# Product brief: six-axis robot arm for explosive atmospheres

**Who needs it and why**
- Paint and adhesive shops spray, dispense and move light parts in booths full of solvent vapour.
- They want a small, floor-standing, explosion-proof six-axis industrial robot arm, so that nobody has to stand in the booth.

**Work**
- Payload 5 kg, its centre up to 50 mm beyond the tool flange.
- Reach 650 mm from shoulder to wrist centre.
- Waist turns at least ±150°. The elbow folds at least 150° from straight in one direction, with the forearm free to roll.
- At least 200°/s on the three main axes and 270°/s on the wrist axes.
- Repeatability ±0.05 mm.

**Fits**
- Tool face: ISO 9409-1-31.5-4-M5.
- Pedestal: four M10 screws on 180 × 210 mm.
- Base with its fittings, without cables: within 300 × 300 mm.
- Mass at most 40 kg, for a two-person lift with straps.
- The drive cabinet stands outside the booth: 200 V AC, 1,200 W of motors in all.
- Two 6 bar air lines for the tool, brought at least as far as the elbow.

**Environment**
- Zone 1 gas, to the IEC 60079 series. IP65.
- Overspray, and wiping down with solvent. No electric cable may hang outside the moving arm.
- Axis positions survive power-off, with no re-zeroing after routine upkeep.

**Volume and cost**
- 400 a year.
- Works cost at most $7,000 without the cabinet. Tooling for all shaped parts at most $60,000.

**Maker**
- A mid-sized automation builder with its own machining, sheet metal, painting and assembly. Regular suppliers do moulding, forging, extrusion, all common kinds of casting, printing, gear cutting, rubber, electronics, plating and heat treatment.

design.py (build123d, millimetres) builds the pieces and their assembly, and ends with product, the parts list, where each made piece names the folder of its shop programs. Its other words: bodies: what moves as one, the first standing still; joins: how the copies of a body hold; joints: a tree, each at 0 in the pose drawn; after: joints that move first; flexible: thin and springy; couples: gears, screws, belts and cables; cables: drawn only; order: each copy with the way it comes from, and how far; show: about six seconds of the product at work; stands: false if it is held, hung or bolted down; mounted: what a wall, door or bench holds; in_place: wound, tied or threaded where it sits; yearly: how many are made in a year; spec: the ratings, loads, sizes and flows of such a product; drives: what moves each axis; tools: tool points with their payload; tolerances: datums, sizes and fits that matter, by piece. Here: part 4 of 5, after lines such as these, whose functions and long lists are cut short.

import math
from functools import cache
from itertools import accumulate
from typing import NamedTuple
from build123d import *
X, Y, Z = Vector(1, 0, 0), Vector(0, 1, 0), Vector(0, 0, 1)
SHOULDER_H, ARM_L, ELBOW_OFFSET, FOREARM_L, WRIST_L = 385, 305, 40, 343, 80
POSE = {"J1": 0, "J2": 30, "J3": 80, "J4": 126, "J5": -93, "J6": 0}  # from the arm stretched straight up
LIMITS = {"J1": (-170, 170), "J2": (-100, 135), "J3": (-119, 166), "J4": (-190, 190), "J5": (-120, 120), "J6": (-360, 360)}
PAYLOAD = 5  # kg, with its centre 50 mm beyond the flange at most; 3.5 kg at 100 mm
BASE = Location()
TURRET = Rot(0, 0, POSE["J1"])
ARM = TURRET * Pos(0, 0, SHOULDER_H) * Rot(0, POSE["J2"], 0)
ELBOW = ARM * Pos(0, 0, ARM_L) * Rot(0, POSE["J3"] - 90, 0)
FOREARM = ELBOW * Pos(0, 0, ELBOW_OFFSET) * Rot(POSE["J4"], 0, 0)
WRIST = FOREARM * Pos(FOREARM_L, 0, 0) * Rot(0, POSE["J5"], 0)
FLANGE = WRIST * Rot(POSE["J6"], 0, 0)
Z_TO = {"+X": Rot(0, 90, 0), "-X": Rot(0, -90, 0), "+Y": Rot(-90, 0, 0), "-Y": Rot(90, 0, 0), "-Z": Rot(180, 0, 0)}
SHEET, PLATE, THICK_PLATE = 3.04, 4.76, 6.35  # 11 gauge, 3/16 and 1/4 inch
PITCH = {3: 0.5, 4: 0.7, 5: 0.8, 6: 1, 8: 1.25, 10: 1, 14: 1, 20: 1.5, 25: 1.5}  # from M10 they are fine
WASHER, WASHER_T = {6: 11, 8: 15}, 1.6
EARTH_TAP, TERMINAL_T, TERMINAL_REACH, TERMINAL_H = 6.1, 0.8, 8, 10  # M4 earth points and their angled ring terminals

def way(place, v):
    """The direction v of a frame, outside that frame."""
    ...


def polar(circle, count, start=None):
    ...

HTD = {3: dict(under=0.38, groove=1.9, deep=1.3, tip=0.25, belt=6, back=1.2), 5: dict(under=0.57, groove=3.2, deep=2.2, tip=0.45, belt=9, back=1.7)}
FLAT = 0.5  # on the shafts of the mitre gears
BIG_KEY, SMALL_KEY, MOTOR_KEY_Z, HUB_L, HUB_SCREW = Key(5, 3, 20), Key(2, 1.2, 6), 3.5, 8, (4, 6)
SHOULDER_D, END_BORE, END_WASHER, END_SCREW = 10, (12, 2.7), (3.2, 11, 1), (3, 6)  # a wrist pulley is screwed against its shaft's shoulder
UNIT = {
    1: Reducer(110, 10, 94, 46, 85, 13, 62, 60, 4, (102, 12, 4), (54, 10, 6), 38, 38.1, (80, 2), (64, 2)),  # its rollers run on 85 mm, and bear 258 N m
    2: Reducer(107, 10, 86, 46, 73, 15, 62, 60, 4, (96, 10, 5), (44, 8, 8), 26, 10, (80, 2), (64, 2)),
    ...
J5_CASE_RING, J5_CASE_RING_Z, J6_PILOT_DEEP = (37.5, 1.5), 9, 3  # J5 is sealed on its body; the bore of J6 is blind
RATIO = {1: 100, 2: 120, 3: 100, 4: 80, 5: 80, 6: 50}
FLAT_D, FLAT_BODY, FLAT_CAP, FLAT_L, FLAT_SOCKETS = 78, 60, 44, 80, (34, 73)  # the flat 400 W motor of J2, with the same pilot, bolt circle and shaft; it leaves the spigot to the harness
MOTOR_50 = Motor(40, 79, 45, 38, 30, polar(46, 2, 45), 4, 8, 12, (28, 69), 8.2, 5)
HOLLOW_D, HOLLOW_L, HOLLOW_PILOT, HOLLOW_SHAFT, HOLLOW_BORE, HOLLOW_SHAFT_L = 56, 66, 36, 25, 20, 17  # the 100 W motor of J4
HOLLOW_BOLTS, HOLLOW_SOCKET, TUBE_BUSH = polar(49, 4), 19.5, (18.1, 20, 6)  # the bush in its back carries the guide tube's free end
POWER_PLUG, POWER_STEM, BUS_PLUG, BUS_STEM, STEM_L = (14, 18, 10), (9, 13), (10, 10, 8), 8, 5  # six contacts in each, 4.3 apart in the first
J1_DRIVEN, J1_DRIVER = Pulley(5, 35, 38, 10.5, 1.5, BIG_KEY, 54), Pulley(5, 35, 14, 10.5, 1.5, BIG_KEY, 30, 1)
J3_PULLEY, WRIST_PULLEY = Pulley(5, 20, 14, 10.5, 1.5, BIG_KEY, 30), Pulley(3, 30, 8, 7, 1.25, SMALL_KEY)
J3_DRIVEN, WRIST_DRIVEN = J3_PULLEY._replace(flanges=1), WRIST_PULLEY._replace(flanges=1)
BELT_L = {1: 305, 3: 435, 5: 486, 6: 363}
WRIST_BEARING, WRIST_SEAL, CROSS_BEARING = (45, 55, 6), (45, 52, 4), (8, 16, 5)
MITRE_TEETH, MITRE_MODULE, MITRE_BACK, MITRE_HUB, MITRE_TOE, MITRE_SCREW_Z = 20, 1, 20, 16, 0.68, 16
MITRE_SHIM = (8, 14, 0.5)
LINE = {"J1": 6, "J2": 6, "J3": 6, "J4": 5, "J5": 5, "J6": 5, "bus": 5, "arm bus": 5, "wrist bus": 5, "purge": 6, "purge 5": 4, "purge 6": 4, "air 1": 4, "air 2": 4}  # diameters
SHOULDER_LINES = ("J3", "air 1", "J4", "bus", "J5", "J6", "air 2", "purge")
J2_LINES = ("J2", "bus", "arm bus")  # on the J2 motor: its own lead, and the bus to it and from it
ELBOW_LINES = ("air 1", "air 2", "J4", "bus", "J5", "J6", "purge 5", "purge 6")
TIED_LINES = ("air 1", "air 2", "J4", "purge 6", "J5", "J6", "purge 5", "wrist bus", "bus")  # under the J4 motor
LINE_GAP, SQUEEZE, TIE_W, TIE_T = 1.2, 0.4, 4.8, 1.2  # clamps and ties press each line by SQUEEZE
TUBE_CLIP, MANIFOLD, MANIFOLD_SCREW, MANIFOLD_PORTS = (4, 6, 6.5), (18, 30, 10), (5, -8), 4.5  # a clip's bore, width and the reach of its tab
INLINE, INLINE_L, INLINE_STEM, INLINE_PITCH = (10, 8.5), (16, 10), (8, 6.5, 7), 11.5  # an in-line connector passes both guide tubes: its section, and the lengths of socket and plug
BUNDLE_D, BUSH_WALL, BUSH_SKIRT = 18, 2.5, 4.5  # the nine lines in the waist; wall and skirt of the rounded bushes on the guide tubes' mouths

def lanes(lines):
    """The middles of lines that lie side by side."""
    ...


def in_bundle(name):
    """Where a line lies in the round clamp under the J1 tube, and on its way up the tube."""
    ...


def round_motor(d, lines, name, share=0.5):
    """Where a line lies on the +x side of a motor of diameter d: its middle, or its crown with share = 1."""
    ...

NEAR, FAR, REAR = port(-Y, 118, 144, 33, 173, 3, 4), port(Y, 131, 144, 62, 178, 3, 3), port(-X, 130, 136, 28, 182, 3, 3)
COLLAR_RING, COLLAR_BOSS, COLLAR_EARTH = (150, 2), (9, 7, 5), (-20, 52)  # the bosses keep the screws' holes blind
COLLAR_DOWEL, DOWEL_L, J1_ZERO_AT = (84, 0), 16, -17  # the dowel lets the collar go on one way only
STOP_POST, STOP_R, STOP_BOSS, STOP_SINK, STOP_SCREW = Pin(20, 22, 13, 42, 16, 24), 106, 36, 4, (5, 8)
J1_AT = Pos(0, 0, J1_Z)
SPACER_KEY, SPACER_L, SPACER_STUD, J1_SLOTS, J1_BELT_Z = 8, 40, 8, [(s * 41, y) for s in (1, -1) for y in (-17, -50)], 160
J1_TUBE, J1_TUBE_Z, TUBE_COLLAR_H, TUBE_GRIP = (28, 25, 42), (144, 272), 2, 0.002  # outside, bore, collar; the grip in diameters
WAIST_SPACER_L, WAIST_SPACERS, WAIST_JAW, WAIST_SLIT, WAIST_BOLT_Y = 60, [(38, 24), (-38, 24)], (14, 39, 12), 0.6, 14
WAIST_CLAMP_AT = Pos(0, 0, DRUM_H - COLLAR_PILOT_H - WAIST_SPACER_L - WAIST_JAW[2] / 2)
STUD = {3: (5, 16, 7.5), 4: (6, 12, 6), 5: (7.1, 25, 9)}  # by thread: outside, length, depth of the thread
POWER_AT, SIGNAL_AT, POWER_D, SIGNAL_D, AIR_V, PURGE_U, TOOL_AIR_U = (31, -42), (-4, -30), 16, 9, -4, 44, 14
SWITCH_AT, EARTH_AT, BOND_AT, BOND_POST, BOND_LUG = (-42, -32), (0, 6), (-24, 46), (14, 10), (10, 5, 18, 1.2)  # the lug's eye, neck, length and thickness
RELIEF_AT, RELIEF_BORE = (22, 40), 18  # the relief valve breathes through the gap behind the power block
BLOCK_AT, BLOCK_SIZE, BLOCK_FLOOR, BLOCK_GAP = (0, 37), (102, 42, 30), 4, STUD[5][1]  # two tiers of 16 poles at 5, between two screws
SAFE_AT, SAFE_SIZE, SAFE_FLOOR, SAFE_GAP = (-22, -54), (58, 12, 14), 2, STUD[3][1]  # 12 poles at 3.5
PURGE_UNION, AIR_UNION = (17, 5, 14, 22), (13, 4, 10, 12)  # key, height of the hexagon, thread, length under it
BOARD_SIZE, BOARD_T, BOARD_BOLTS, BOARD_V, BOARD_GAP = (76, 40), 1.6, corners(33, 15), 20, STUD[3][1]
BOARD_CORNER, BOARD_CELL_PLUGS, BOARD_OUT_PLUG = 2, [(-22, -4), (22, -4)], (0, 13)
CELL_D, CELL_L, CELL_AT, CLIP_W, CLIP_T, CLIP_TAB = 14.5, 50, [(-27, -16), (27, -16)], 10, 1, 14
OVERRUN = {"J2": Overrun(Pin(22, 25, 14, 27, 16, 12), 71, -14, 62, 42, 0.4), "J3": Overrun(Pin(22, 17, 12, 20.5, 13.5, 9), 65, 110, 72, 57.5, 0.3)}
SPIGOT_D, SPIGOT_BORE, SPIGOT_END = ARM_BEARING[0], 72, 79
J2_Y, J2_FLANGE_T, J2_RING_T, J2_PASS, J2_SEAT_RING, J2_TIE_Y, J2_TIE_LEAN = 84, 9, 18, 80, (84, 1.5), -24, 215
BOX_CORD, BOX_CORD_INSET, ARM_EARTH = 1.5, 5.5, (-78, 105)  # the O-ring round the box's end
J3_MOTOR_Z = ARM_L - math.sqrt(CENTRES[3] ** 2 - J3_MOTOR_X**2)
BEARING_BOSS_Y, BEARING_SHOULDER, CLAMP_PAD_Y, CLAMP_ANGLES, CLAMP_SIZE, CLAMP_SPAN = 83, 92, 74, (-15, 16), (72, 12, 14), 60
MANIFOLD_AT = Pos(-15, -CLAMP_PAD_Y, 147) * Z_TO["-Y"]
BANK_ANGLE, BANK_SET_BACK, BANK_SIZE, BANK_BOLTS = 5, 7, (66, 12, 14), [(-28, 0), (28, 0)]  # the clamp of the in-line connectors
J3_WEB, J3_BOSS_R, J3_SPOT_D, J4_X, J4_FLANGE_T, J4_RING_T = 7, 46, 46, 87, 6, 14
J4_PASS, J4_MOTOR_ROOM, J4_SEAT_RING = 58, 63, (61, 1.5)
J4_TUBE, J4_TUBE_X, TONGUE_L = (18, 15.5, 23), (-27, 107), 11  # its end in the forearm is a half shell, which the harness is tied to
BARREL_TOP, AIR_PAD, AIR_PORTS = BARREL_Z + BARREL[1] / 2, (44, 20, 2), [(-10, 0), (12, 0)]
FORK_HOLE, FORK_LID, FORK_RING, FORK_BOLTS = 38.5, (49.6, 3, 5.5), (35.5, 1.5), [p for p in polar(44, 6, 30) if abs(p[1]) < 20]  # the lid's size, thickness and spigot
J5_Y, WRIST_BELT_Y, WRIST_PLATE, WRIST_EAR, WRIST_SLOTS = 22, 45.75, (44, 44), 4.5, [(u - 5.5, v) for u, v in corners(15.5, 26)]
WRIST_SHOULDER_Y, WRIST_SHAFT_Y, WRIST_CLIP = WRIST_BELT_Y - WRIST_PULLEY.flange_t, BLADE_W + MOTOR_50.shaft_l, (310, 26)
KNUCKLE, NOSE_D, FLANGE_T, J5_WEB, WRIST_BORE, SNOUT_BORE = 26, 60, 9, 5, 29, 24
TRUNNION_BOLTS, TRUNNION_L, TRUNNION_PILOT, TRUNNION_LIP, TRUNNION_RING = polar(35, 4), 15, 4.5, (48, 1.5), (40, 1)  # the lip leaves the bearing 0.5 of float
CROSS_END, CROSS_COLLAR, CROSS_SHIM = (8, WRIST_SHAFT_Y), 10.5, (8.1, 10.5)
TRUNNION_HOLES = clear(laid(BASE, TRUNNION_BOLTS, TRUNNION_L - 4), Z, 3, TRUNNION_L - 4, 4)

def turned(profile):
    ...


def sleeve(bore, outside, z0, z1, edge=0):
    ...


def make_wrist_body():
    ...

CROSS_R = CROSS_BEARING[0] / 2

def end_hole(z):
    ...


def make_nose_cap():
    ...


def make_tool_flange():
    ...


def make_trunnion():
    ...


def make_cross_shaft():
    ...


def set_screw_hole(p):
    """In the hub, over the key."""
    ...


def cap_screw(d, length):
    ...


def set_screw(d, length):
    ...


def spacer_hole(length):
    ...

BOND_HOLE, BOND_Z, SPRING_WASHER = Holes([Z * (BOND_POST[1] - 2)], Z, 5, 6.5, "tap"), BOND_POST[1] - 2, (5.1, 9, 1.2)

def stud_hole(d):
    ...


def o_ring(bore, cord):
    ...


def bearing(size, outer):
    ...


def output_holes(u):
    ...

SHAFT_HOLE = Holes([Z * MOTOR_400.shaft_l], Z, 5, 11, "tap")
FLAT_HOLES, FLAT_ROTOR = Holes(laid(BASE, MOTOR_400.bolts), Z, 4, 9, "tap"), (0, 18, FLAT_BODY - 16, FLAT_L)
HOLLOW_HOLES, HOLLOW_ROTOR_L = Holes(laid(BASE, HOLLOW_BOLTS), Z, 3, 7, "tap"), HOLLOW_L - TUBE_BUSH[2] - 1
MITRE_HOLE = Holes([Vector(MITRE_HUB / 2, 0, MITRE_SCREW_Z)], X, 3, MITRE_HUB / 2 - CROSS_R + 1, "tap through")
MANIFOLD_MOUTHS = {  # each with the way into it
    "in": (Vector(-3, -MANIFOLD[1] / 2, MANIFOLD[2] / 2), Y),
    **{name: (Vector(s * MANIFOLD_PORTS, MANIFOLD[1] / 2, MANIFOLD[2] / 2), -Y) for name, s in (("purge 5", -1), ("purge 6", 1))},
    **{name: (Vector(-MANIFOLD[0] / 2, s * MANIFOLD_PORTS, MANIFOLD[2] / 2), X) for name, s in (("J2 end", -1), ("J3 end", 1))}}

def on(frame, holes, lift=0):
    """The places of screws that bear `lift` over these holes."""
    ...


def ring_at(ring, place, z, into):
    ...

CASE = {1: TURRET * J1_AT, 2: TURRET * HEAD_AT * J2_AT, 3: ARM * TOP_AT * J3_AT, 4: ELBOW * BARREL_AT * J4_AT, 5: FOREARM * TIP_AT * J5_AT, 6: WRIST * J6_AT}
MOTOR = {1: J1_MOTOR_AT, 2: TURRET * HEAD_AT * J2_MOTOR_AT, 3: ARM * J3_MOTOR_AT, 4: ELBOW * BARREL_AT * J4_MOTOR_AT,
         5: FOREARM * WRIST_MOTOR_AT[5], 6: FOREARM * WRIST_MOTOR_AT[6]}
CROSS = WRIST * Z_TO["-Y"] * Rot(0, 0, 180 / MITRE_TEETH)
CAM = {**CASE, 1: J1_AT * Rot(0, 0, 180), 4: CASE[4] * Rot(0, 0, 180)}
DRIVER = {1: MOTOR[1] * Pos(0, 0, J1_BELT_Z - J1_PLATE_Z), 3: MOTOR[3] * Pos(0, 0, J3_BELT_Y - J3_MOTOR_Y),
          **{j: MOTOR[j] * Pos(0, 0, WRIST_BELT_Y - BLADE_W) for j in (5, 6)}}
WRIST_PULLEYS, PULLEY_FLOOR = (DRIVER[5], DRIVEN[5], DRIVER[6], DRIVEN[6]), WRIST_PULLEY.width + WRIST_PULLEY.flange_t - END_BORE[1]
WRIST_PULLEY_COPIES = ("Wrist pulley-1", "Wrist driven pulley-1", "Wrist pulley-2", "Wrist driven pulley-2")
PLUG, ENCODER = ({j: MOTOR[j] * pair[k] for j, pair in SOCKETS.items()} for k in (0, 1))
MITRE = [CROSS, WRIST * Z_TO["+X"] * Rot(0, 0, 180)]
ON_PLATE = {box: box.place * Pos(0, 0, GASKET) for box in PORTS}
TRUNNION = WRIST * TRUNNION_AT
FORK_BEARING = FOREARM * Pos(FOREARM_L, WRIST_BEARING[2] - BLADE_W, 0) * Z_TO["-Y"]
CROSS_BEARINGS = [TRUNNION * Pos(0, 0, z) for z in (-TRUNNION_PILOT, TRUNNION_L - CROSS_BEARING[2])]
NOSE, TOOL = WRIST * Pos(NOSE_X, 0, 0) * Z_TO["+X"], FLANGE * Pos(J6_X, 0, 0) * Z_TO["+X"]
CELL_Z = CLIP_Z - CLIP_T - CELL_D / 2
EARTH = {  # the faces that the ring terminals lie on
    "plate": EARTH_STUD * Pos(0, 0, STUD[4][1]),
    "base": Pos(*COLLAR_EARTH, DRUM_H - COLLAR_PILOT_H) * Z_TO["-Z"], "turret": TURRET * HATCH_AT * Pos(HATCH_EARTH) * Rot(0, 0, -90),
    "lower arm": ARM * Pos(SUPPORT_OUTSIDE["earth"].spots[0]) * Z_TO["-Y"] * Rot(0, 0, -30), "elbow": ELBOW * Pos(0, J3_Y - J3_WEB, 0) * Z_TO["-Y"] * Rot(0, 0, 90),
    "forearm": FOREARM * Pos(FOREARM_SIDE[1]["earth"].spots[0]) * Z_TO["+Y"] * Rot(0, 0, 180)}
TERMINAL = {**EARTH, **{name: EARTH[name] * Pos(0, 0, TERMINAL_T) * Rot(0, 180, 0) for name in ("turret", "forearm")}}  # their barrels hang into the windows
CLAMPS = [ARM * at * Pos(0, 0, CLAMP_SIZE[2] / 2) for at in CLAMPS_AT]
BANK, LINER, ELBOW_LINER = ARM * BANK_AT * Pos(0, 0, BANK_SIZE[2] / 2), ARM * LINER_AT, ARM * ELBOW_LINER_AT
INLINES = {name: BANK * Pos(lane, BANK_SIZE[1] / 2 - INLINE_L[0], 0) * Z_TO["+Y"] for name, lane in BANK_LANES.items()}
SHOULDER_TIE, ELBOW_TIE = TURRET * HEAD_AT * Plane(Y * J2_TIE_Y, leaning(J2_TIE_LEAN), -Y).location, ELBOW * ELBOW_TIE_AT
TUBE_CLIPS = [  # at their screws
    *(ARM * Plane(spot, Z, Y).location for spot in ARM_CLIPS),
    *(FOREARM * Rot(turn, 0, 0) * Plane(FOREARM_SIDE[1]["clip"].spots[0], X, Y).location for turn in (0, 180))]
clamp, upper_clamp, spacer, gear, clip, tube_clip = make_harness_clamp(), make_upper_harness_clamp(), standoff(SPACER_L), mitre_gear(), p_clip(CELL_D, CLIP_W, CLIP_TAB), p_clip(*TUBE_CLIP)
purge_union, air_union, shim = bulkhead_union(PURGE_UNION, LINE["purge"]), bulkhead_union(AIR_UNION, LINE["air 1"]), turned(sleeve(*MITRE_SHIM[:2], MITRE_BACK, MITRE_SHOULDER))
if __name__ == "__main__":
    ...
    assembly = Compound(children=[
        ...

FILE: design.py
        FORK_BEARING * bearing(WRIST_BEARING, False),  # Trunnion inner ring-1
        WRIST * make_wrist_body(),  # Wrist body-1
        ring_at(TRUNNION_RING, TRUNNION, 0, -1) * o_ring(*TRUNNION_RING),  # Trunnion O-ring-1
        TRUNNION * make_trunnion(),  # Trunnion-1
        *[at * cap_screw(3, 16) for at in on(TRUNNION, TRUNNION_HOLES)],  # Trunnion screw
        *[at * bearing(CROSS_BEARING, True) for at in CROSS_BEARINGS],  # Cross outer ring
        *[at * bearing(CROSS_BEARING, False) for at in CROSS_BEARINGS],  # Cross inner ring
        CROSS * make_cross_shaft(),  # Cross shaft-1
        TRUNNION * turned(sleeve(*CROSS_SHIM, CROSS_BEARING[2] - TRUNNION_PILOT, TRUNNION_L - CROSS_BEARING[2])),  # Cross sleeve-1
        CROSS * turned(sleeve(*CROSS_SHIM, KNUCKLE + TRUNNION_L, WRIST_SHOULDER_Y)),  # Cross spacer-1
        *[at * gear for at in MITRE],  # Mitre gear
        *[at * shim for at in MITRE],  # Gear shim
        *[at * Pos(CROSS_R - FLAT + 4, 0, MITRE_SCREW_Z) * Z_TO["+X"] * set_screw(3, 4) for at in MITRE],  # Gear set screw
        NOSE * make_nose_cap(),  # Nose cap-1
        TOOL * make_tool_flange(),  # Tool flange-1
    ])


# ================================================================ the product
BLUE, GREY = "#1565f0 paint", "#8a8a88 paint"


def made(name, material, finish):
    return {name: {"folder": name.lower().replace(" ", "_"), "material": material, "finish": finish}}


def bought(what, finish=None, material=None, grams=None, threads=()):
    words = {"bought": what, "finish": finish, "material": material, "grams": grams, "threads": list(threads)}
    return {key: value for key, value in words.items() if value}


def tapped(holes):
    return [{"male": False, "d": holes.d, "pitch": PITCH[holes.d], "from": p, "to": q} for p, q in zip(holes.spots, holes.shifted(-holes.depth))]


def stud(d, length):
    return [{"male": True, "d": d, "pitch": PITCH[d], "from": [0, 0, 0], "to": [0, 0, -length]}]


def reducer(j, size, kind, grams, shaft_threads=()):
    what = f"strain wave reducer size {size}, ratio {RATIO[j]}, {kind}, with crossed roller bearing and seals"
    return {f"J{j} circular spline": bought(what, "blackened steel", "alloy steel 42CrMo4", grams[0]),
            f"J{j} flexspline": bought(what, "steel", "alloy steel 42CrMo4", grams[1], tapped(output_holes(UNIT[j]))),
            f"J{j} wave generator": bought(what, "steel", "alloy steel 42CrMo4", grams[2], shaft_threads)}


def servo(watts, torque, brake, grams, kind, threads=(), shaft_threads=(), names=("Servo", "Rotor")):
    what = f"AC servo motor {watts} W 200 V, {torque} N m, 6000 rpm, {kind}, with 24 V brake {brake} N m and 23 bit multi-turn absolute bus encoder"
    return {f"{names[0]} {watts} W": bought(what, "black paint", "aluminium 6061-T6", round(grams * 0.78), threads),
            f"{names[1]} {watts} W": bought(what, "steel", "steel C45", round(grams * 0.22), shaft_threads)}


def timing_pulley(p):
    what = f"HTD timing pulley {p.teeth}-{p.pitch}M, {('one flange', 'two flanges')[p.flanges - 1]}, bore {p.bore} H7 with keyway"
    return bought(what, "aluminium", "aluminium 6061-T6", threads=tapped(set_screw_hole(p)) if p.hub else ())


def rings(name, what, grams=0):
    return {f"{name} {ring} ring": bought(what, "steel", "bearing steel 100Cr6", round(grams * share)) for ring, share in (("outer", 0.6), ("inner", 0.4))}


def copies(name, last, first=1):
    return [f"{name}-{k}" for k in range(first, last + 1)]


def ones(*names):
    return [f"{name}-1" for name in names]


def unit(j):
    return ones(f"J{j} circular spline", f"J{j} flexspline", f"J{j} wave generator")


def put(what, place, v, travel):
    return {"put": [what] if isinstance(what, str) else what, "from": way(place, v), "travel": travel}


def group(name, first, *steps):
    return {"group": name, "steps": [{"put": [first] if isinstance(first, str) else first}, *steps]}


def sealed_unit(j, upper, lower, *more):
    """A reducer with its O-rings laid in their grooves: those that go on from its input side, and from its output side."""
    return group(f"J{j} unit", unit(j), *(put(ring, CASE[j], v, 70) for names, v in ((upper, Z), (lower, -Z)) for ring in names), *more)


def earthed(name, travel):
    k = list(EARTH).index(name) + 1
    return put(f"Earth terminal-{k}", EARTH[name], Z, travel), put(f"Earth screw-{k}", EARTH[name], Z, travel)


def earth_point(name):
    return [f"Earth {what}-{list(EARTH).index(name) + 1}" for what in ("terminal", "screw")]


def plugs(j):
    return [f"Motor plug-{j}", f"Encoder plug-{j}"]


def hubbed(place, pulley_copy, set_screw_copy):
    return put(pulley_copy, place, Z, 35), put(set_screw_copy, place, X, 45)


def end_screwed(k):
    return [put(copy, WRIST_PULLEYS[k - 1], Z, 25) for copy in wrist_pulley_set(k)[1:]]


def wrist_key(k):
    return put(f"Wrist key-{k}", WRIST_PULLEYS[k - 1], X, 40)


def wrist_pulley_set(k):
    return [f"Wrist key-{k}", WRIST_PULLEY_COPIES[k - 1], f"End washer-{k}", f"End screw with thread lock-{k}"]


def belted_motor(j, watts, k, plate, screws, key, *steps):
    """A motor with its key, plate and pulley, built on the bench."""
    return group(f"J{j} motor", [f"Servo {watts} W-{k}", f"Rotor {watts} W-{k}"], put(key, MOTOR[j], X, 40), put(plate, MOTOR[j], Z, 35), put(screws, MOTOR[j], -Z, 130), *steps)


def shut(place, v, gasket_copy, cover, washer, screws, travel=30):
    return [put(what, place, v, travel) for what in (gasket_copy, cover, washer, screws)]


def axis(name, parent, child, place, v):
    low, high = LIMITS[name]
    return {"name": name, "type": "hinge", "on": parent, "moves": child, "at": place.position, "axis": way(place, v), "range": [low - POSE[name], high - POSE[name]]}


def spins(name, parent, place, v=Z):
    return {"name": name, "type": "hinge", "on": parent, "moves": name, "at": place.position, "axis": way(place, v)}


def geared(j, follower, ratio, output="flexspline"):
    return {"follows": follower, "drive": f"J{j}", "ratio": ratio, "between": ones(f"J{j} wave generator", f"J{j} {output}"), "unit": True}


def belted(j, leader, driver, driven):
    return {"follows": f"J{j} rotor", "drive": leader, "between": [driver, driven], "belt": f"J{j} belt-1"}


LINK = {"base": BASE, "turret": TURRET, "lower arm": ARM, "elbow": ELBOW, "forearm": FOREARM}


def via(link, point, heading, place=None):
    frame = place or LINK[link]
    return [link, (frame * Pos(point)).position, way(frame, Vector(heading).normalized())]


def behind(box, point, heading):
    return via("base", point, heading, ON_PLATE[box])


def from_block(u, tier=-1):
    return behind(REAR, (BLOCK_AT[0] + u, BLOCK_AT[1] + tier * BLOCK_SIZE[1] / 4, -BLOCK_GAP - BLOCK_SIZE[2]), -Z)


def from_safe_block(u):
    return behind(REAR, (SAFE_AT[0] + u, SAFE_AT[1], -SAFE_GAP - SAFE_SIZE[2]), -Z)


def from_union(u, size):
    """A tube's end, pushed into a union on the connector plate."""
    return behind(REAR, (u, AIR_V, PLATE - size[3] + 6), -Z)


def back(ways):
    """The same way, run from its other end."""
    return [[link, at, -heading] for link, at, heading in reversed(ways)]


ROLL_WAYS = dict(zip(("J5", "purge 5", "J6", "wrist bus", "purge 6"), polar(9.4, 5, 0)))


def up_the_waist(name):
    """Through the base's clamp, and up the J1 tube."""
    x, y = in_bundle(name)
    return [*(via("base", (x, y, s * WAIST_JAW[2] / 2), Z, WAIST_CLAMP_AT) for s in (-1, 1)), via("turret", (x, y, J1_TUBE_Z[1] + 6), Z)]


def looped(name, u):
    """From the power block in a loop under the clamp, which lets the connector plate come off."""
    x, y = in_bundle(name)
    return [from_block(u), via("base", (-57, -u, 110), -Z), via("base", ((x - 57) / 2, (y - u) / 2, 68), (1, (y + u) / 57, 0)), *up_the_waist(name)]


def sagging(name):
    """A tube's loop from its union to the clamp."""
    x, y = in_bundle(name)
    return [via("base", (x - 38, y, 58), X), *up_the_waist(name)]


def over_the_shoulder(name):
    """Free from the turret's neck, in two layers through the liner, and on through the first clamp."""
    lane, layer = lanes(SHOULDER_LINES)[name], 1.8 * (-1) ** SHOULDER_LINES.index(name)
    return [via("turret", (lane / 2, layer - 39, SHOULDER_H + layer - 40), (0, -0.7, 0.7)), via("turret", (0.55 * lane - 2, layer - 74, SHOULDER_H + layer - 4), (-0.05, -0.65, 0.75)),
            via("lower arm", (0.8 * lane - 21, -92, 33 + 0.3 * lane), (-0.45, 0, 0.9)), *(via("lower arm", (lane, s * CLAMP_SIZE[1] / 2, 0), Y, CLAMPS[0]) for s in (-1, 1))]


def under_shoulder_tie(name, side):
    return via("turret", round_motor(FLAT_D, J2_LINES, name), Z * side, SHOULDER_TIE)


def at_inline(name, end):
    """A lead's end in the back of an in-line plug (0) or socket (1)."""
    return via("lower arm", (0, 0, (-INLINE_L[1], INLINE_L[0])[end]), Z, INLINES[name])


def over_the_bank(name):
    return via("lower arm", (lanes(ELBOW_LINES)[name] + BANK_SET_BACK, 0, BANK_SIZE[2] - 3), Y, BANK)


def past_the_j5_motor(y, side):
    """Out of the J4 tube, and over the motor (side = 1) or under it."""
    return via("forearm", (143, y, side * 27), X)


def into_elbow(name):
    """Through the second clamp, in a loop through the elbow's liner, and on to the tie under the J4 motor."""
    lane, tied = lanes(ELBOW_LINES)[name], round_motor(HOLLOW_D, TIED_LINES, name)
    return [via("lower arm", (lane, -CLAMP_SIZE[1] / 2, 0), Y, CLAMPS[1]), via("lower arm", (lane, CLAMP_SIZE[1] / 2, 0), Y, CLAMPS[1]),
            via("lower arm", (lane - 14, -97, ARM_L - 34), (0.3, 0, 1)), via("elbow", (lane / 2 - 4, -SPIGOT_END + 2, 10), Y),
            via("elbow", tied + Vector(14, -20, -20), (-0.4, 1, 0), ELBOW_TIE), under_elbow_tie(name)]


def under_elbow_tie(name):
    return via("elbow", round_motor(HOLLOW_D, TIED_LINES, name), Z, ELBOW_TIE)


def round_the_hub(name, end_y):
    """The slack for J4: a loop from the tie round the inside of the elbow's hub."""
    y = lanes(TIED_LINES)[name]
    return [via("elbow", (26, y - 5, -14), -Z), via("elbow", (0, (2 * y + end_y) / 3, -43), -X), via("elbow", (-35, end_y, 0), (-0.1, 0, 1))]


def through_the_roll(name):
    (y, z), mouth = ROLL_WAYS[name], J4_TUBE_X[0] + BUSH_SKIRT
    return [*round_the_hub(name, y), via("elbow", (mouth - 17, y, ELBOW_OFFSET + z - 17), Z), via("elbow", (mouth, y, ELBOW_OFFSET + z), X),
            via("forearm", (J4_TUBE_X[1] - TONGUE_L, y, z), X), via("forearm", (J4_TUBE_X[1] - 2, y, z), X)]


def into_plug(link, j, side, places=PLUG, lean=0):
    """A cable's end on the back of a plug (side = Z), or on one of its sides. It may lean along the motor."""
    width, length, high = POWER_PLUG if places is PLUG else BUS_PLUG
    return via(link, (side.X * width / 2, side.Y * length / 2, high if side == Z else high / 2), Y * lean - side, places[j])


def from_manifold(name):
    mouth, inward = MANIFOLD_MOUTHS[name]
    return via("lower arm", mouth + inward * 4, -inward, ARM * MANIFOLD_AT)


def out_of_clip(link, k, side=1):
    """A purge tube's open end."""
    return [via(link, (side * x, TUBE_CLIP[2], TUBE_CLIP[0] / 2 + CLIP_T), X * side, TUBE_CLIPS[k]) for x in (-TUBE_CLIP[1], 2 * TUBE_CLIP[1])]


def to_the_belt_room(name, k, side):
    """Through the box, past the J3 motor, to one end of the room under the belt cover."""
    z = J3_MOTOR_Z + side * 12
    return [from_manifold(name), via("lower arm", (-42, -62, z), Y), via("lower arm", (-76, -20, z), Y), via("lower arm", (-76, 78, z), Y),
            via("lower arm", (-76, 92, z + side * 16), Z * side), *out_of_clip("lower arm", k, side)]


def to_the_wrist(name, k, turn):
    """Out of the forearm's window, and along the belt to the far end of the room under a cover."""
    half = FOREARM * Rot(turn, 0, 0)
    beside_bank = via("lower arm", (lanes(ELBOW_LINES)[name] + 23, BANK_SIZE[1] / 2, 1), Y, BANK)
    return [from_manifold(name), beside_bank, *into_elbow(name), *through_the_roll(name), via("forearm", (118, 24, 11), (0, 1, 0.3), half),
            *(via("forearm", (x, 51, 21), X, half) for x in (134, 270)), *out_of_clip("forearm", k)]


def to_the_tool(name, k):
    """Round the J4 motor into a union on the elbow's top."""
    x, top = AIR_PORTS[k][0], BARREL_TOP + AIR_PAD[2] - AIR_UNION[3]
    return [from_union((-TOOL_AIR_U, TOOL_AIR_U)[k], AIR_UNION), *sagging(name), *over_the_shoulder(name), over_the_bank(name), *into_elbow(name),
            via("elbow", (20 + 5 * k, -35, ELBOW_OFFSET + 4), Z), via("elbow", (x, -13, top - 11), (0, 1, 0.2)), via("elbow", (x, 0, top + 2), Z)]


def cable(d, finish, *ways):
    return {"d": d, "finish": finish, "through": list(ways)}

def earth_lead(name, *ways):
    return cable(2.5, "#9acd32 rubber", via(name if name in LINK else "base", (0, TERMINAL_REACH, TERMINAL_H), Z, TERMINAL[name]), *ways)


def under_block(u, deep):
    return behind(REAR, (BLOCK_AT[0] + u, BLOCK_AT[1] - BLOCK_SIZE[1] / 2, -BLOCK_GAP - deep), Y)


def close(seats, k=0, position=0.05):
    """A bored seat, held to H7."""
    return {"at": seats.shifted(-0.6 * seats.depth)[k], "d": seats.d, "size": "H7", "position": position}


def journal(at, d, size="h6"):
    return {"at": Vector(at), "d": d, "size": size, "position": IN_LINE}


def in_line(seats, *features):
    """The drawing of a piece whose datums are a reducer's seat and the face round it."""
    side = seats.up.cross(X)
    return {"general": "ISO 2768-mK", "datums": [seats.spots[0] + side * (seats.d / 2 + 2), seats.shifted(-0.6 * seats.depth)[0] + side * seats.d / 2],
            "features": [close(seats, position=IN_LINE), *features]}


IN_LINE = 0.04  # the zone of two seats that carry one axis: the support bearings' C3 clearance and their floating inner rings take up the offset
BOARD_TOP = -BOARD_GAP - BOARD_T
SOCKET_COPIES, PLUG_COPIES = ([*copies(f"In-line {half}", 3), f"Bus {half}-1"] for half in ("socket", "plug"))
ORANGE, BLACK, LIGHT_BLUE, AIR_TUBE = "orange rubber", "black rubber", "#7fb8f0 rubber", "#3aa0e8 plastic"

product = {
    "name": "Six-axis industrial robot arm, explosion-proof, 5 kg",
    "yearly": 400,
    "pieces": {
        **{k: v for name in ("Base", "Turret", "Lower arm", "Support cheek", "Belt cover", "Cable cover", "Elbow housing", "Forearm", "Forearm cover")
           for k, v in made(name, "aluminium A356", BLUE).items()},
        **{k: v for name in ("Waist collar", "Elbow cap", "Fork lid", "Wrist body", "Nose cap") for k, v in made(name, "aluminium 6061-T6", BLUE).items()},
        **{k: v for name in ("J2 motor flange", "J4 motor flange", "Trunnion", "J1 guide tube", "J4 guide tube") for k, v in made(name, "aluminium 6061-T6", "aluminium").items()},
        **{k: v for name in ("Harness clamp", "Upper harness clamp", "Connector clamp", "Waist clamp", "Shoulder liner") for k, v in made(name, "PA12", "black plastic").items()},
        **{k: v for name in ("Stop post", "J2 stop pin", "J3 stop pin") for k, v in made(name, "structural steel S355", "blackened steel").items()},
        **{k: v for name in ("Access plate", "Battery plate", "Connector plate", "Bottom plate") for k, v in made(name, "mild steel S235", GREY).items()},
        **{k: v for name in ("J1 motor plate", "J3 motor plate", "Wrist motor plate") for k, v in made(name, "mild steel S235", "zinc steel").items()},
        **{k: v for name in ("Access gasket", "Battery gasket", "Connector gasket", "Bottom gasket", "Hatch gasket", "Arm gasket", "Elbow gasket", "Forearm gasket")
           for k, v in made(name, "rubber FKM", BLACK).items()},
        **made("Turret hatch", "mild steel S235", BLUE), **made("Cross shaft", "alloy steel 42CrMo4", "steel"),
        **made("Tool flange", "alloy steel 42CrMo4", "nickel"), **made("Battery board", "FR4", "green"), **made("Elbow liner", "PA12", "black plastic"),
        **reducer(1, 25, "hollow keyed shaft, tilting moment 258 N m", (1080, 560, 460)), **reducer(2, 25, "for a keyed motor shaft", (950, 540, 180)),
        **reducer(3, 20, "keyed input shaft", (830, 310, 140)), **reducer(4, 17, "hollow shaft with keyway, sealed at both ends", (470, 175, 70)),
        **reducer(5, 14, "flat, keyed input shaft", (130, 60, 30), tapped(end_hole(WRIST_SHAFT_Y - J5_Y))), **reducer(6, 14, "flat, long input shaft", (210, 55, 40)),
        **servo(400, 1.27, 1.5, 1550, "keyed shaft 14 x 30"), **servo(200, 0.64, 1.5, 1200, "short keyed shaft 14 x 25 to order"),
        **servo(400, 1.27, 1.5, 1500, "flat frame for robot joints, keyed shaft 14 x 30", tapped(FLAT_HOLES), tapped(SHAFT_HOLE), ("Flat servo", "Flat rotor")),
        **servo(100, 0.32, 0.32, 750, "keyed hollow shaft", tapped(HOLLOW_HOLES)),
        **servo(50, 0.16, 0.32, 500, "short keyed shaft 8 x 12 to order", shaft_threads=tapped(end_hole(MOTOR_50.shaft_l))),
        **rings("Support", "ball bearing 6816-2RS C3, 80 x 100 x 10", 150), **rings("Trunnion", "ball bearing 6709-2RS C3, 45 x 55 x 6", 28),
        **rings("Cross", "ball bearing 688-2RS, 8 x 16 x 5", 5),
        **{name: timing_pulley(p) for name, p in (("J1 motor pulley", J1_DRIVER), ("J1 hollow pulley", J1_DRIVEN), ("J3 pulley", J3_PULLEY), ("J3 driven pulley", J3_DRIVEN),
                                                  ("Wrist pulley", WRIST_PULLEY), ("Wrist driven pulley", WRIST_DRIVEN))},
        **{name: bought(f"parallel key DIN 6885 A, {key.width} x {key.width} x {key.length}", "steel", "steel C45")
           for name, key in (("Shaft key", BIG_KEY), ("Wrist key", SMALL_KEY), ("J4 key", SMALL_KEY))},
        "End washer": bought("shaft end washer {} x {} x {}".format(*END_WASHER), "zinc steel", "steel C45"),
        **{name: bought(f"hexagon standoff M5 x {length}, male and female", "zinc steel", "free-cutting steel 11SMnPb30", threads=stud(5, SPACER_STUD) + tapped(spacer_hole(length)))
           for name, length in (("Motor spacer", SPACER_L), ("Clamp spacer", WAIST_SPACER_L))},
        **{f"J{j} end bush": bought(f"push-on end bush with a rounded lip, for {tube[0]} mm tube", BLACK, "TPU") for j, tube in ((1, J1_TUBE), (4, J4_TUBE))},
        "Gear shim": bought("shim ring DIN 988, {} x {} x {}, chosen from 0.1 to 1".format(*MITRE_SHIM), "steel", "steel C45"),
        "Tube bush": bought("plain bush 18 x 20 x 6", "grey plastic", "acetal (POM)"),
        **{f"J{j} belt": bought(f"toothed belt HTD {BELT_L[j]}-{p.pitch}M, {p.pitch} mm pitch, {HTD[p.pitch]['belt']} wide", BLACK, "rubber CR")
           for j, p in ((1, J1_DRIVER), (3, J3_PULLEY), (5, WRIST_PULLEY), (6, WRIST_PULLEY))},
        "Mitre gear": bought("mitre gear, module 1, 20 teeth, bore 8, case hardened", "steel", "case-hardening steel 16MnCr5", 19, tapped(MITRE_HOLE)),
        "Support seal": bought("rotary shaft seal 80 x 100 x 7", "brown rubber", "rubber FKM"),
        "Seal track": bought("hardened shaft sleeve for an 80 mm shaft, 8 wide", "stainless steel", "stainless steel 420"),
        "Trunnion seal": bought("rotary shaft seal 45 x 52 x 4", "brown rubber", "rubber FKM"),
        **{f"{name} O-ring": bought(f"ORING {bore:g}x{cord:g}", material="rubber FKM") for name, (bore, cord) in (
            ("Collar", COLLAR_RING), ("J2 seat", J2_SEAT_RING), ("J4 seat", J4_SEAT_RING), ("J5 case", J5_CASE_RING), ("Trunnion", TRUNNION_RING), ("Fork", FORK_RING),
            *((f"Size {size}", UNIT[j].ring) for size, j in ((25, 1), (20, 3), (17, 4), (14, 6))),
            *((f"Size {size} output", UNIT[j].output_ring) for size, j in ((25, 1), (20, 3), (17, 4), (14, 5))))},
        "Box O-ring": bought(f"O-ring, 100 mm bore, {BOX_CORD} mm cord", BLACK, "rubber FKM"),
        **{name: bought(f"polyurethane buffer sleeve {pin.neck} x {pin.buffer} x {pin.buffer_l}", BLACK, "TPU")
           for name, pin in (("Stop buffer", STOP_POST), *((f"{j} stop buffer", o.pin) for j, o in OVERRUN.items()))},
        # The sealing rings of plugs, glands, fittings and switch aren't drawn
        "Turret plug": bought("screw plug DIN 908 M10x1, with sealing ring", BLUE, "mild steel S235", threads=stud(10, 6)),
        "Port plug": bought("hexagon blanking plug M5, with sealing ring", "nickel", "brass C360", threads=stud(5, 5)),
        "Power gland": bought("Ex e cable gland M25x1.5 for 12 to 18 mm, with sealing ring", "nickel", "brass C360", 70, stud(25, 9)),
        "Cable gland": bought("Ex e cable gland M20x1.5 for 7 to 13 mm, with sealing ring", "nickel", "brass C360", 45, stud(20, 9)),
        "Relief valve": bought(f"Ex p relief valve M25x1.5, bore {RELIEF_BORE}, opens at 0.1 bar, with spark arrestor and sealing ring", "nickel", "brass C360", 75, stud(25, 9)),
        **{name: bought(f"bulkhead union M{size[2]}x1, push-in for {tube} mm tube at both ends, with sealing ring", "nickel", "brass C360", threads=stud(size[2], size[3]))
           for name, size, tube in (("Purge fitting", PURGE_UNION, LINE["purge"]), ("Tool air fitting", AIR_UNION, LINE["air 1"]))},
        "Purge manifold": bought("push-in distributor, one 6 mm inlet and four 4 mm outlets", "black plastic", "PBT-GF30"),
        "Tube clip": bought("P-clip for 4 mm", "white plastic", "PA6"),
        "Pressure switch": bought("differential pressure switch, 0.8 mbar, intrinsically safe, M10x1, with sealing ring", "black plastic", "PA6-GF30", 35, stud(10, 5)),
        "Terminal block": bought("two-tier plug-in terminal block, 32 poles at 5 mm, 250 V 10 A, with strain-relieved plugs", "grey plastic", "PA6-GF30 V0", 130),
        "Safe terminal block": bought("blue terminal block for intrinsically safe circuits, 12 poles at 3.5 mm", "#3a8fe0 plastic", "PA6-GF30 V0", 15),
        "Bonding post": bought("Ex earthing post M5 for welding, with a recess against twisting", "stainless steel", "stainless steel 304", threads=tapped(BOND_HOLE)),
        "Bonding lug": bought("cable lug M5 for 6 mm2", "nickel", "copper"),
        "Bonding washer": bought("spring washer DIN 127 for M5", "stainless steel", "stainless steel 304"),
        **{name: bought(f"serrated safety washer for M{d}", "stainless steel", "stainless steel 420") for name, d in (("Serrated washer", 4), ("Small serrated washer", 3))},
        "Earth terminal": bought("angled ring terminal M4 for 1.5 mm2, serrated", "nickel", "copper"),
        **{name: bought(f"tapped weld stud M{d}, {STUD[d][0]:g} x {STUD[d][1]}", "stainless steel", "stainless steel 304", threads=tapped(stud_hole(d)))
           for name, d in (("Board standoff", 3), ("Safe block stud", 3), ("Earth stud", 4), ("Block stud", 5))},
        **{name: {**bought(f"cable tie {TIE_W} x 250", "black plastic", "PA6"), "flexible": True} for name in ("Shoulder tie", "Elbow tie", "Forearm tie")},
        "Motor plug": bought("keyed servo power and brake plug with latch, 6 poles, 250 V 10 A", "black plastic", "PBT-GF30 V0", 6),
        "Encoder plug": bought("keyed and screened encoder bus plug with latch, 6 poles, two cable entries", "black plastic", "PBT-GF30 V0", 3),
        **{f"In-line {half}": bought(f"in-line {half} with latch and coding key, 6 poles at 3 mm, 250 V 5 A", "black plastic", "PBT-GF30 V0", 2) for half in ("socket", "plug")},
        **{f"Bus {half}": bought(f"screened in-line bus {half} with latch, 6 poles, keyed apart from 200 V", "#3a8fe0 plastic", "PBT-GF30 V0", 2) for half in ("socket", "plug")},
        "Backup cell": bought("lithium cell ER14505 3.6 V 2.6 Ah with a potted 100 ohm limiting resistor, leads and plug", "#1f7fd0 plastic", "PVC", 19),
        "Cell clip": bought("P-clip for 14.5 mm", "white plastic", "PA6"),
        "Cross spacer": bought("spacer ring 8 x 10.5 x 3.5", "steel", "steel C45"), "Cross sleeve": bought("ground spacer ring 8 x 10.5 x 9.5, length within 0.01", "steel", "steel C45"),
        "Cheek dowel": bought(f"ISO2338 6x{DOWEL_L}"), "Collar dowel": bought(f"ISO2338 6x{DOWEL_L}"), "Waist clamp nut": bought("ISO4032 M4", "zinc steel"),
        # The blackened screws are class 12.9. Every screw but those of the earth points is set with thread locker, which also seals the threads that go through.
        # In cast and bar aluminium they are tightened to 1.1 N m (M3), 2.5 (M4), 5 (M5), 8.5 (M6) and 20 (M8): under half of what strips their threads.
        **{f"J{j} output screw": bought(f"socket head cap screw M{d}x{length}, class 12.9, with captive hardened washer", "blackened steel", "alloy steel 42CrMo4",
                                        threads=stud(d, length - WASHER_T)) for j, d, length in ((1, 6, 25), (2, 8, 20), (3, 6, 16))},
        **{name: bought(f"ISO7380 {size}", "zinc steel") for name, size in (
            ("Plate screw", "M4x10"), ("Connector plate screw", "M4x12"), ("Elbow cap screw", "M4x12"), ("End screw with thread lock", "M3x6"), ("Liner screw", "M3x8"))},
        **{name: bought(f"ISO4026 {size}") for name, size in (
            ("J1 motor set screw", "M4x6"), ("J1 hollow set screw", "M4x6"), ("J3 set screw", "M4x6"), ("Gear set screw", "M3x4"), ("Stop screw", "M5x8"))},
        **{name: bought(f"ISO4762 {size}", "stainless steel") for name, size in (
            ("Collar screw", "M6x16"), ("Bonding screw", "M5x8"), ("Earth screw", "M4x6"), ("J4 flange screw", "M4x20"), ("Fork lid screw", "M3x8"))},
        **{name: bought(f"ISO4762 {size}", "blackened steel") for name, size in (
            ("Board screw", "M3x8"), ("Clip screw", "M3x8"), ("Block screw", "M5x12"), ("Safe block screw", "M3x8"), ("Spacer screw", "M5x16"), ("J2 cam screw", "M5x12"),
            ("Motor screw", "M5x14"), ("J4 motor screw", "M3x8"), ("Wrist motor screw", "M4x10"), ("J1 flange screw", "M4x20"), ("J2 flange screw", "M5x30"),
            ("J3 flange screw", "M5x18"), ("J2 motor screw", "M4x12"), ("Manifold screw", "M4x16"), ("Tube clip screw", "M3x8"),
            ("J4 output screw", "M4x16"), ("J5 flange screw", "M3x12"), ("J5 output screw", "M3x10"), ("Nose screw", "M3x20"), ("J6 output screw", "M3x8"),
            ("Cheek screw with thread lock", "M6x16"), ("Clamp screw", "M4x20"), ("J3 plate screw", "M5x14"), ("Arm cover screw", "M4x14"), ("Wrist plate screw", "M3x10"),
            ("Forearm cover screw", "M3x20"), ("Trunnion screw", "M3x16"), ("Clamp spacer screw", "M5x20"), ("Waist clamp screw", "M4x30"))},
    },
    "bodies": {
        "base": ["Base-1"],
        "turret": [*ones("Turret", "J1 guide tube", "Turret plug", "J1 circular spline", "J2 circular spline", "J2 motor flange", "Support inner ring", "Seal track", "J2 seat O-ring", "Shoulder tie"),
                   *ones("Turret hatch", "Hatch gasket", "Flat servo 400 W"), "Serrated washer-4", *copies("Plate screw", 30, 27), *earth_point("turret"), *plugs(2),
                   *copies("J2 motor screw", 4), *copies("J1 end bush", 2), *copies("Size 25 O-ring", 2), *copies("J1 flange screw", 12), *copies("J2 flange screw", 10)],
        "lower arm": [*ones("Lower arm", "Support cheek", "J2 flexspline", "J3 circular spline", "Size 20 O-ring", "Servo 200 W", "J3 motor plate", "J3 belt", "Belt cover", "Cable cover"),
                      *ones("Box O-ring", "Purge manifold", "Manifold screw"), "Size 25 output O-ring-2", *earth_point("lower arm"), *plugs(3),
                      *ones("J2 stop pin", "J2 stop buffer", "J3 stop pin", "J3 stop buffer", "Shoulder liner", "Elbow liner"), *SOCKET_COPIES, *PLUG_COPIES,
                      *copies("Motor screw", 8, 5), *copies("J2 output screw", 8), *copies("J3 flange screw", 8), *copies("Cheek dowel", 2), *copies("Cheek screw with thread lock", 4),
                      *(copy for name in ("Support seal", "Support outer ring", "Harness clamp", "Upper harness clamp", "Connector clamp", "Tube clip", "Tube clip screw",
                                          "Arm gasket") for copy in copies(name, 2)),
                      *copies("Clamp screw", 6), *copies("Liner screw", 4), *copies("J3 plate screw", 4), *copies("Arm cover screw", 22), *copies("Serrated washer", 8, 7)],
        "elbow": [*ones("Elbow housing", "J3 flexspline", "J4 circular spline", "Size 17 O-ring", "J4 motor flange", "Servo 100 W", "Elbow gasket", "Elbow cap"),
                  *ones("Size 20 output O-ring", "J4 seat O-ring", "Elbow tie", "Tube bush", "Port plug"), "Seal track-2", *earth_point("elbow"),
                  "Support inner ring-2", *plugs(4), *copies("J3 output screw", 8), *copies("J4 flange screw", 8), *copies("J4 motor screw", 4),
                  *copies("Elbow cap screw", 4), "Serrated washer-6", *copies("Tool air fitting", 4, 3)],
        "forearm": [*ones("Forearm", "J4 flexspline", "J4 guide tube", "Fork lid", "J5 circular spline", "J5 belt", "J6 belt", "Trunnion seal", "Trunnion outer ring"),
                    *ones("Size 17 output O-ring", "J5 case O-ring", "Fork O-ring", "Forearm tie", "J4 end bush"), *earth_point("forearm"), *copies("Fork lid screw", 4),
                    *copies("Servo 50 W", 2), *plugs(5), *plugs(6), *copies("Wrist motor screw", 4), *copies("Wrist motor plate", 2), *copies("Wrist plate screw", 8),
                    *copies("Tube clip", 4, 3), *copies("Tube clip screw", 4, 3), *copies("Small serrated washer", 2),
                    *copies("J4 output screw", 8), *copies("J5 flange screw", 6), *copies("Forearm gasket", 2), *copies("Forearm cover", 2), *copies("Forearm cover screw", 18)],
        "wrist": [*ones("Wrist body", "J5 flexspline", "Trunnion", "Trunnion inner ring", "J6 circular spline", "Nose cap"), *copies("J5 output screw", 10),
                  *ones("Size 14 output O-ring", "Size 14 O-ring", "Trunnion O-ring"), *copies("Trunnion screw", 4), *copies("Cross outer ring", 2), *copies("Nose screw", 6)],
        "flange": [*ones("Tool flange", "J6 flexspline"), *copies("J6 output screw", 6)],
        "J1 cam": [*ones("J1 wave generator", "J1 hollow pulley", "J1 hollow set screw"), "Shaft key-4"],
        "J1 rotor": ones("Rotor 400 W", "J1 motor pulley", "J1 motor set screw", "Shaft key"),
        "J2 rotor": ["Flat rotor 400 W-1", "J2 wave generator-1", "J2 cam screw-1", "Shaft key-2"],
        "J3 cam": ["J3 wave generator-1", "J3 driven pulley-1", "J3 set screw-2", "Shaft key-5"],
        "J3 rotor": [*ones("Rotor 200 W", "J3 pulley", "J3 set screw"), "Shaft key-3"],
        "J4 rotor": ones("Rotor 100 W", "J4 wave generator", "J4 key"),
        "J5 cam": ["J5 wave generator-1", *wrist_pulley_set(2)],
        "J5 rotor": ["Rotor 50 W-1", *wrist_pulley_set(1)],
        "J6 cam": ["J6 wave generator-1", "Mitre gear-2", "Gear shim-2", "Gear set screw-2"],
        "cross shaft": [*ones("Cross shaft", "Cross sleeve", "Cross spacer", "Mitre gear", "Gear shim", "Gear set screw"), *copies("Cross inner ring", 2), *wrist_pulley_set(4)],
        "J6 rotor": ["Rotor 50 W-2", *wrist_pulley_set(3)],
    },
    "joins": [  # the rubber rims of the shaft seals are drawn as squeezed
        *([a, b, "press"] for a, b in (
            ("Stop buffer-1", "Stop post-1"), ("Collar dowel-1", "Base-1"), ("J1 guide tube-1", "Turret-1"), ("J4 guide tube-1", "Forearm-1"), ("Tube bush-1", "Servo 100 W-1"),
            ("Seal track-1", "Turret-1"), ("Seal track-2", "Elbow housing-1"),
            ("Trunnion seal-1", "Forearm-1"), ("Trunnion outer ring-1", "Forearm-1"), ("J4 end bush-1", "J4 guide tube-1"),
            *((f"{j} stop pin-1", "Lower arm-1") for j in OVERRUN), *((f"{j} stop buffer-1", f"{j} stop pin-1") for j in OVERRUN))),
        *([f"{name}-{k}", host, "press"] for k in (1, 2) for name, host in (
            ("Support seal", "Support cheek-1"), ("Support outer ring", "Support cheek-1"), ("Cheek dowel", "Lower arm-1"), ("Cross outer ring", "Trunnion-1"),
            ("J1 end bush", "J1 guide tube-1"))),
        # The inner rings are a push fit, with no interference: the supports float, and the cross shaft's are clamped between its collar and its pulley
        *([f"{name} inner ring-{k}", host, "press"] for name, k, host in (
            ("Support", 1, "Turret-1"), ("Support", 2, "Elbow housing-1"), ("Trunnion", 1, "Trunnion-1"), ("Cross", 1, "Cross shaft-1"), ("Cross", 2, "Cross shaft-1"))),
        # The plugs latch in their sockets
        *([plug, host, "press"] for j, host in enumerate(("Servo 400 W-1", "Flat servo 400 W-1", "Servo 200 W-1", "Servo 100 W-1", "Servo 50 W-1", "Servo 50 W-2"), 1) for plug in plugs(j)),
        *([plug, socket, "press"] for plug, socket in zip(PLUG_COPIES, SOCKET_COPIES)),
        *([name, "Battery plate-1", "weld"] for name in copies("Board standoff", 6)),
        *([name, "Connector plate-1", "weld"] for name in (*ones("Earth stud", "Bonding post"), *copies("Block stud", 2), *copies("Safe block stud", 2))),
        ["Shoulder tie-1", "Flat servo 400 W-1", "tie"], ["Elbow tie-1", "Servo 100 W-1", "tie"], ["Forearm tie-1", "J4 guide tube-1", "tie"],
        *([f"Backup cell-{k}", f"Cell clip-{k}", "clamp"] for k in (1, 2)),
    ],
    "joints": [
        axis("J1", "base", "turret", J1_AT, Z), axis("J2", "turret", "lower arm", ARM, Y),
        {**axis("J3", "lower arm", "elbow", ELBOW, Y), "after": {"J4": -POSE["J4"]}},  # beyond ROLL_ZONE it folds with the forearm level
        axis("J4", "elbow", "forearm", FOREARM * Pos(J4_X, 0, 0), X), axis("J5", "forearm", "wrist", WRIST, Y), axis("J6", "wrist", "flange", TOOL, Z),
        spins("J1 cam", "base", J1_AT), spins("J1 rotor", "base", MOTOR[1]), spins("J2 rotor", "turret", MOTOR[2]), spins("J3 cam", "lower arm", CAM[3]),
        spins("J3 rotor", "lower arm", MOTOR[3]), spins("J4 rotor", "elbow", MOTOR[4]), spins("J5 cam", "forearm", CAM[5]), spins("J5 rotor", "forearm", MOTOR[5]),
        spins("J6 cam", "wrist", CAM[6], -Z), spins("cross shaft", "wrist", CROSS * Pos(0, 0, KNUCKLE)), spins("J6 rotor", "forearm", MOTOR[6]),
    ],
    "couples": [
        geared(1, "J1 cam", RATIO[1] + 1, "circular spline"), belted(1, "J1 cam", "J1 motor pulley-1", "J1 hollow pulley-1"),  # the case turns here, and the cup stands
        geared(2, "J2 rotor", -RATIO[2]),
        geared(3, "J3 cam", -RATIO[3]), belted(3, "J3 cam", "J3 pulley-1", "J3 driven pulley-1"),
        geared(4, "J4 rotor", -RATIO[4]),
        geared(5, "J5 cam", -RATIO[5]), belted(5, "J5 cam", *WRIST_PULLEY_COPIES[:2]),
        geared(6, "J6 cam", -RATIO[6]), {"follows": "cross shaft", "drive": "J6 cam", "ratio": -1, "between": copies("Mitre gear", 2)},
        belted(6, "cross shaft", *WRIST_PULLEY_COPIES[2:]),  # this rotor also turns with J5, which the controller takes out
    ],
    "drives": [
        {"joint": "J1", "by": ["Servo 400 W-1", "Rotor 400 W-1"], "rated": 70, "peak": 130, "speed": 262.5, "brake": True},
        {"joint": "J2", "by": ["Flat servo 400 W-1", "Flat rotor 400 W-1"], "rated": 85, "peak": 160, "speed": 240, "brake": True},
        {"joint": "J3", "by": ["Servo 200 W-1", "Rotor 200 W-1"], "rated": 44, "peak": 70, "speed": 300, "brake": True},
        {"joint": "J4", "by": ["Servo 100 W-1", "Rotor 100 W-1"], "rated": 12, "peak": 17, "speed": 300, "brake": True},
        {"joint": "J5", "by": ["Servo 50 W-1", "Rotor 50 W-1"], "rated": 7, "peak": 17, "speed": 300, "brake": True},
        {"joint": "J6", "by": ["Servo 50 W-2", "Rotor 50 W-2"], "rated": 3.7, "peak": 9, "speed": 480, "brake": True, "with": "J5"},
    ],
    "tools": [{"on": "Tool flange-1", "at": (FLANGE * Pos(WRIST_L, 0, 0)).position, "payload_kg": PAYLOAD}],
    # Rails. All but the backup come from the cabinet, which holds the six drives, the brake outputs, the purge timer, the safety barriers and the two-channel stop circuit.
    #   Motor phases: 200 V AC from drives 1 to 6. Rated and peak: 2.8 and 9 A at J1 and J2, 1.6 and 5 A at J3, 1 and 3 A at J4, 0.7 and 2 A at J5 and J6.
    #   Brakes: 24 V DC, 0.35 A each, from six outputs of the brake board. With the phases and earth they come in one cable of 31 cores, through the power gland.
    #   Encoders: 5 V DC, 0.5 A in all, and one RS-485 pair that polls all six, through barriers and the signal gland.
    #   Encoder backup: 3.6 V, under 0.2 mA, from the two cells over the battery board.
    #   Pressure switch: a loop to the purge timer, through a barrier and the signal gland. It and the stop button open the drives' contactors.
    #   Earth: from the power cable to the terminal block, and by a 6 mm2 lead to the bonding post. Each link that holds a motor has a lead of its own to a bare face.
    # To each motor's plug run six loose cores in a greased braided sleeve: phases and earth of 0.75 mm2 (0.5 from J4 on), and a brake pair of 0.25.
    # Encoders, backup and switch are intrinsically safe. They have the blue block and one screened three-pair bus, from plug to plug, and share no cable or plug with 200 V.
    # Purge air, under 0.08 bar in the housing, goes by tube to the manifold, and on to both ends of the belt room and to the tips of both forearm covers.
    # From there it flows back over every motor, through the J4 and J1 tubes, and out of the second union to the air unit's valve.
    # The housing is made for 0.2 bar. If both tool air tubes burst at 6 bar, the relief valve lets their 16 g/s out at 0.15 bar.
    # The harness is two finished parts, which meet at four in-line connectors in the lower arm. Every plug of the lower one passes the J1 tube and the shoulder's liner;
    # the upper one is threaded back from the forearm, with its encoder plugs and in-line sockets through the J4 tube.
    # From the base's clamp to the arm's first clamp the lines lie free: they twist with J1, and bend at R 37 or more all through J2's range.
    # From the second clamp they pass through the elbow's liner to the elbow's tie, with slack for all of J3's range.
    # They also twist from that tie round the hub to the forearm's tie.
    "cables": [
        cable(POWER_D, BLACK, *(behind(REAR, (*POWER_AT, z), -Z) for z in (PLATE + 20, 0)), under_block(POWER_AT[0], BLOCK_SIZE[2] - 6)),
        cable(SIGNAL_D, LIGHT_BLUE, *(behind(REAR, (*SIGNAL_AT, z), -Z) for z in (PLATE + 20, 0)),
              behind(REAR, (SAFE_AT[0] - 2, SAFE_AT[1] + SAFE_SIZE[1] / 2, -SAFE_GAP - SAFE_SIZE[2] + 2), (-0.7, -0.65, -0.1))),
        cable(LINE["J1"], ORANGE, from_block(34), via("base", (-57, -32, 110), -Z), via("base", (-8, -18, 58), X), via("base", (27, -24, 81), (0, -0.2, 1)), into_plug("base", 1, -X)),
        cable(LINE["J2"], ORANGE, *looped("J2", 18), via("turret", (-23, -43, SHOULDER_H - 50), (-0.3, 0, 1)), under_shoulder_tie("J2", -1), into_plug("turret", 2, -X)),
        cable(LINE["J3"], ORANGE, *looped("J3", 6), *over_the_shoulder("J3"), via("lower arm", (-69, -60, 134), (-0.2, 1, 0.2)), via("lower arm", (-78, -10, J3_MOTOR_Z), Y),
              into_plug("lower arm", 3, -Y)),
        *(cable(LINE[name], ORANGE, *looped(name, u), *over_the_shoulder(name), at_inline(name, 0)) for name, u in (("J4", -6), ("J5", -14), ("J6", -22))),
        cable(LINE["J4"], ORANGE, at_inline("J4", 1), *into_elbow("J4"), *round_the_hub("J4", -HOLLOW_SOCKET), into_plug("elbow", 4, Y)),
        *(cable(LINE[f"J{j}"], ORANGE, at_inline(f"J{j}", 1), *into_elbow(f"J{j}"), *through_the_roll(f"J{j}"), past_the_j5_motor(y, 1), into_plug("forearm", j, -X))
          for j, y in ((5, 8), (6, -6))),
        cable(LINE["bus"], LIGHT_BLUE, from_safe_block(18), via("base", (-50, 6, 44), (1, 0.2, 0)), via("base", (-8, 8, 68), (0.6, -0.4, 0.6)), into_plug("base", 1, Z, ENCODER)),
        cable(LINE["bus"], LIGHT_BLUE, from_safe_block(10), via("base", (-40, 8, 50), X), *up_the_waist("bus"), via("turret", (-14, 0, SHOULDER_H - 62), (-0.4, 0, 1)),
              under_shoulder_tie("bus", 1), into_plug("turret", 2, -X, ENCODER)),
        cable(LINE["bus"], LIGHT_BLUE, *back([into_plug("turret", 2, -X, ENCODER)]), under_shoulder_tie("arm bus", -1), via("turret", (-16, 0, SHOULDER_H - 58), (0.1, 0, -1)),
              via("turret", (-8, -22, SHOULDER_H - 70), (0.25, -1, 0.6)), *over_the_shoulder("bus"), via("lower arm", (-52, -60, 130), Y), into_plug("lower arm", 3, -Y, ENCODER)),
        cable(LINE["bus"], LIGHT_BLUE, *back([into_plug("lower arm", 3, -Y, ENCODER)]), via("lower arm", (-63, -62, 134), -Y), at_inline("bus", 0)),
        cable(LINE["bus"], LIGHT_BLUE, at_inline("bus", 1), *into_elbow("bus"), *round_the_hub("bus", HOLLOW_SOCKET), into_plug("elbow", 4, Y, ENCODER)),
        cable(LINE["bus"], LIGHT_BLUE, *back([into_plug("elbow", 4, Y, ENCODER)]), via("elbow", (-22, 17, 16), (0.8, -0.2, -1)), under_elbow_tie("wrist bus"), *through_the_roll("wrist bus"),
              past_the_j5_motor(-16, -1), into_plug("forearm", 5, X, ENCODER)),
        cable(LINE["bus"], LIGHT_BLUE, *back([into_plug("forearm", 5, X, ENCODER)]), via("forearm", (175, 0, -26), (0.25, 1, 0)), into_plug("forearm", 6, X, ENCODER)),
        cable(LINE["purge"], AIR_TUBE, from_union(PURGE_U, PURGE_UNION), *sagging("purge"), *over_the_shoulder("purge"), *back([from_manifold("in")])),
        *(cable(TUBE_CLIP[0], AIR_TUBE, *to_the_belt_room(name, k, side)) for name, k, side in (("J2 end", 0, -1), ("J3 end", 1, 1))),
        *(cable(TUBE_CLIP[0], AIR_TUBE, *to_the_wrist(name, k, turn)) for name, k, turn in (("purge 5", 2, 0), ("purge 6", 3, 180))),
        *(cable(LINE[name], "white plastic", *to_the_tool(name, k)) for k, name in enumerate(("air 1", "air 2"))),
        *(cable(2, LIGHT_BLUE, behind(REAR, (SWITCH_AT[0] + u, SWITCH_AT[1], -30), -Z), behind(REAR, (SWITCH_AT[0] + u + 2, (SWITCH_AT[1] + SAFE_AT[1]) / 2, -44), -Y),
                *back([from_safe_block(u - 16)])) for u in (-3, 3)),
        earth_lead("plate", under_block(0, 14)), earth_lead("base", via("base", (-40, 40, 160), (-1, -0.4, -0.4)), *back([from_block(-34, 1)])),
        earth_lead("turret", via("turret", (-39.5, -18, SHOULDER_H + 16), (0, -1, -0.2)), via("turret", (-43, -27, SHOULDER_H + 8), (-0.3, 0, -1)), into_plug("turret", 2, -Y)),
        earth_lead("lower arm", via("lower arm", (-71, -93, 122), (0.2, 0, 1)), via("lower arm", (-73, -70, 142), Y), via("lower arm", (-82, -10, 146), Y), into_plug("lower arm", 3, -Y)),
        earth_lead("elbow", via("elbow", (-18, -8, -2), (-0.5, -1, 0.2)), into_plug("elbow", 4, Y)), earth_lead("forearm", into_plug("forearm", 6, X)),
        cable(3, LIGHT_BLUE, behind(FAR, (0, BOARD_V + BOARD_OUT_PLUG[1], BOARD_TOP), -Z), via("base", (-40, 62, 110), (-0.4, -0.3, -1)), *back([from_safe_block(-6)])),
        *(cable(2, "red rubber", behind(FAR, (s * (CELL_AT[1][0] + 16), CELL_AT[1][1], -CELL_Z - CELL_D / 2), -Z),
                behind(FAR, (s * 32, 0, BOARD_TOP - 14), (-s, 1, 0)), behind(FAR, (s * BOARD_CELL_PLUGS[1][0], BOARD_V + BOARD_CELL_PLUGS[1][1], BOARD_TOP), Z)) for s in (1, -1)),
    ],
    "order": [
        {"put": ["Base-1"]}, put(ones("Collar O-ring", "Collar dowel"), BASE, Z, 20),
        group("collar", "Waist collar-1", *earthed("base", 20), put([*copies("Motor spacer", 4), *copies("Clamp spacer", 2)], BASE, -Z, 20)), put("@collar", BASE, Z, 70), put(copies("Collar screw", 8), BASE, Z, 30),
        sealed_unit(1, ["Size 25 O-ring-1"], ["Size 25 output O-ring-1"]),
        group("turret", "Turret-1", put("J1 guide tube-1", BASE, -Z, 130), put("@J1 unit", BASE, -Z, 120), put(copies("J1 flange screw", 12), BASE, -Z, 120),
              put("Turret plug-1", TURRET, -Y, 20), put("Seal track-1", TURRET, -Y, 30), {"put": ["J1 end bush-2"], "path": [Z * (SHOULDER_H - J1_TUBE_Z[1]), -Y * 110]},
              *earthed("turret", 20)),
        put("@turret", BASE, Z, 80), put(copies("J1 output screw", 10), BASE, -Z, 230), {"put": ["Shaft key-4"], "path": [-X * 8, -Z * 190]},

        belted_motor(1, 400, 1, "J1 motor plate-1", copies("Motor screw", 4), "Shaft key-1", *hubbed(DRIVER[1], "J1 motor pulley-1", "J1 motor set screw-1")),
        {"put": ["@J1 motor"], "path": [-Z * 3, Y * 14, -Z * 30, Y * 32, -Z * 190]}, put(copies("Spacer screw", 4), BASE, -Z, 210),
        put("J1 hollow pulley-1", BASE, -Z, 190), put("J1 hollow set screw-1", BASE, -X, 130), {"put": ["J1 belt-1"], "in_place": "wound"},
        {"put": plugs(1), "path": [Y * 10, -Z * 130]}, put("J1 end bush-1", BASE, -Z, 170),
        put("Stop post-1", BASE, Z, 300), put("Stop buffer-1", BASE, Z, 300), put("Stop screw-1", BASE, -X, 30),
        sealed_unit(2, ["Size 25 O-ring-2"], ["Size 25 output O-ring-2"]), group("J2 motor", ["Flat servo 400 W-1", "Flat rotor 400 W-1"], put("Shaft key-2", MOTOR[2], X, 40)),
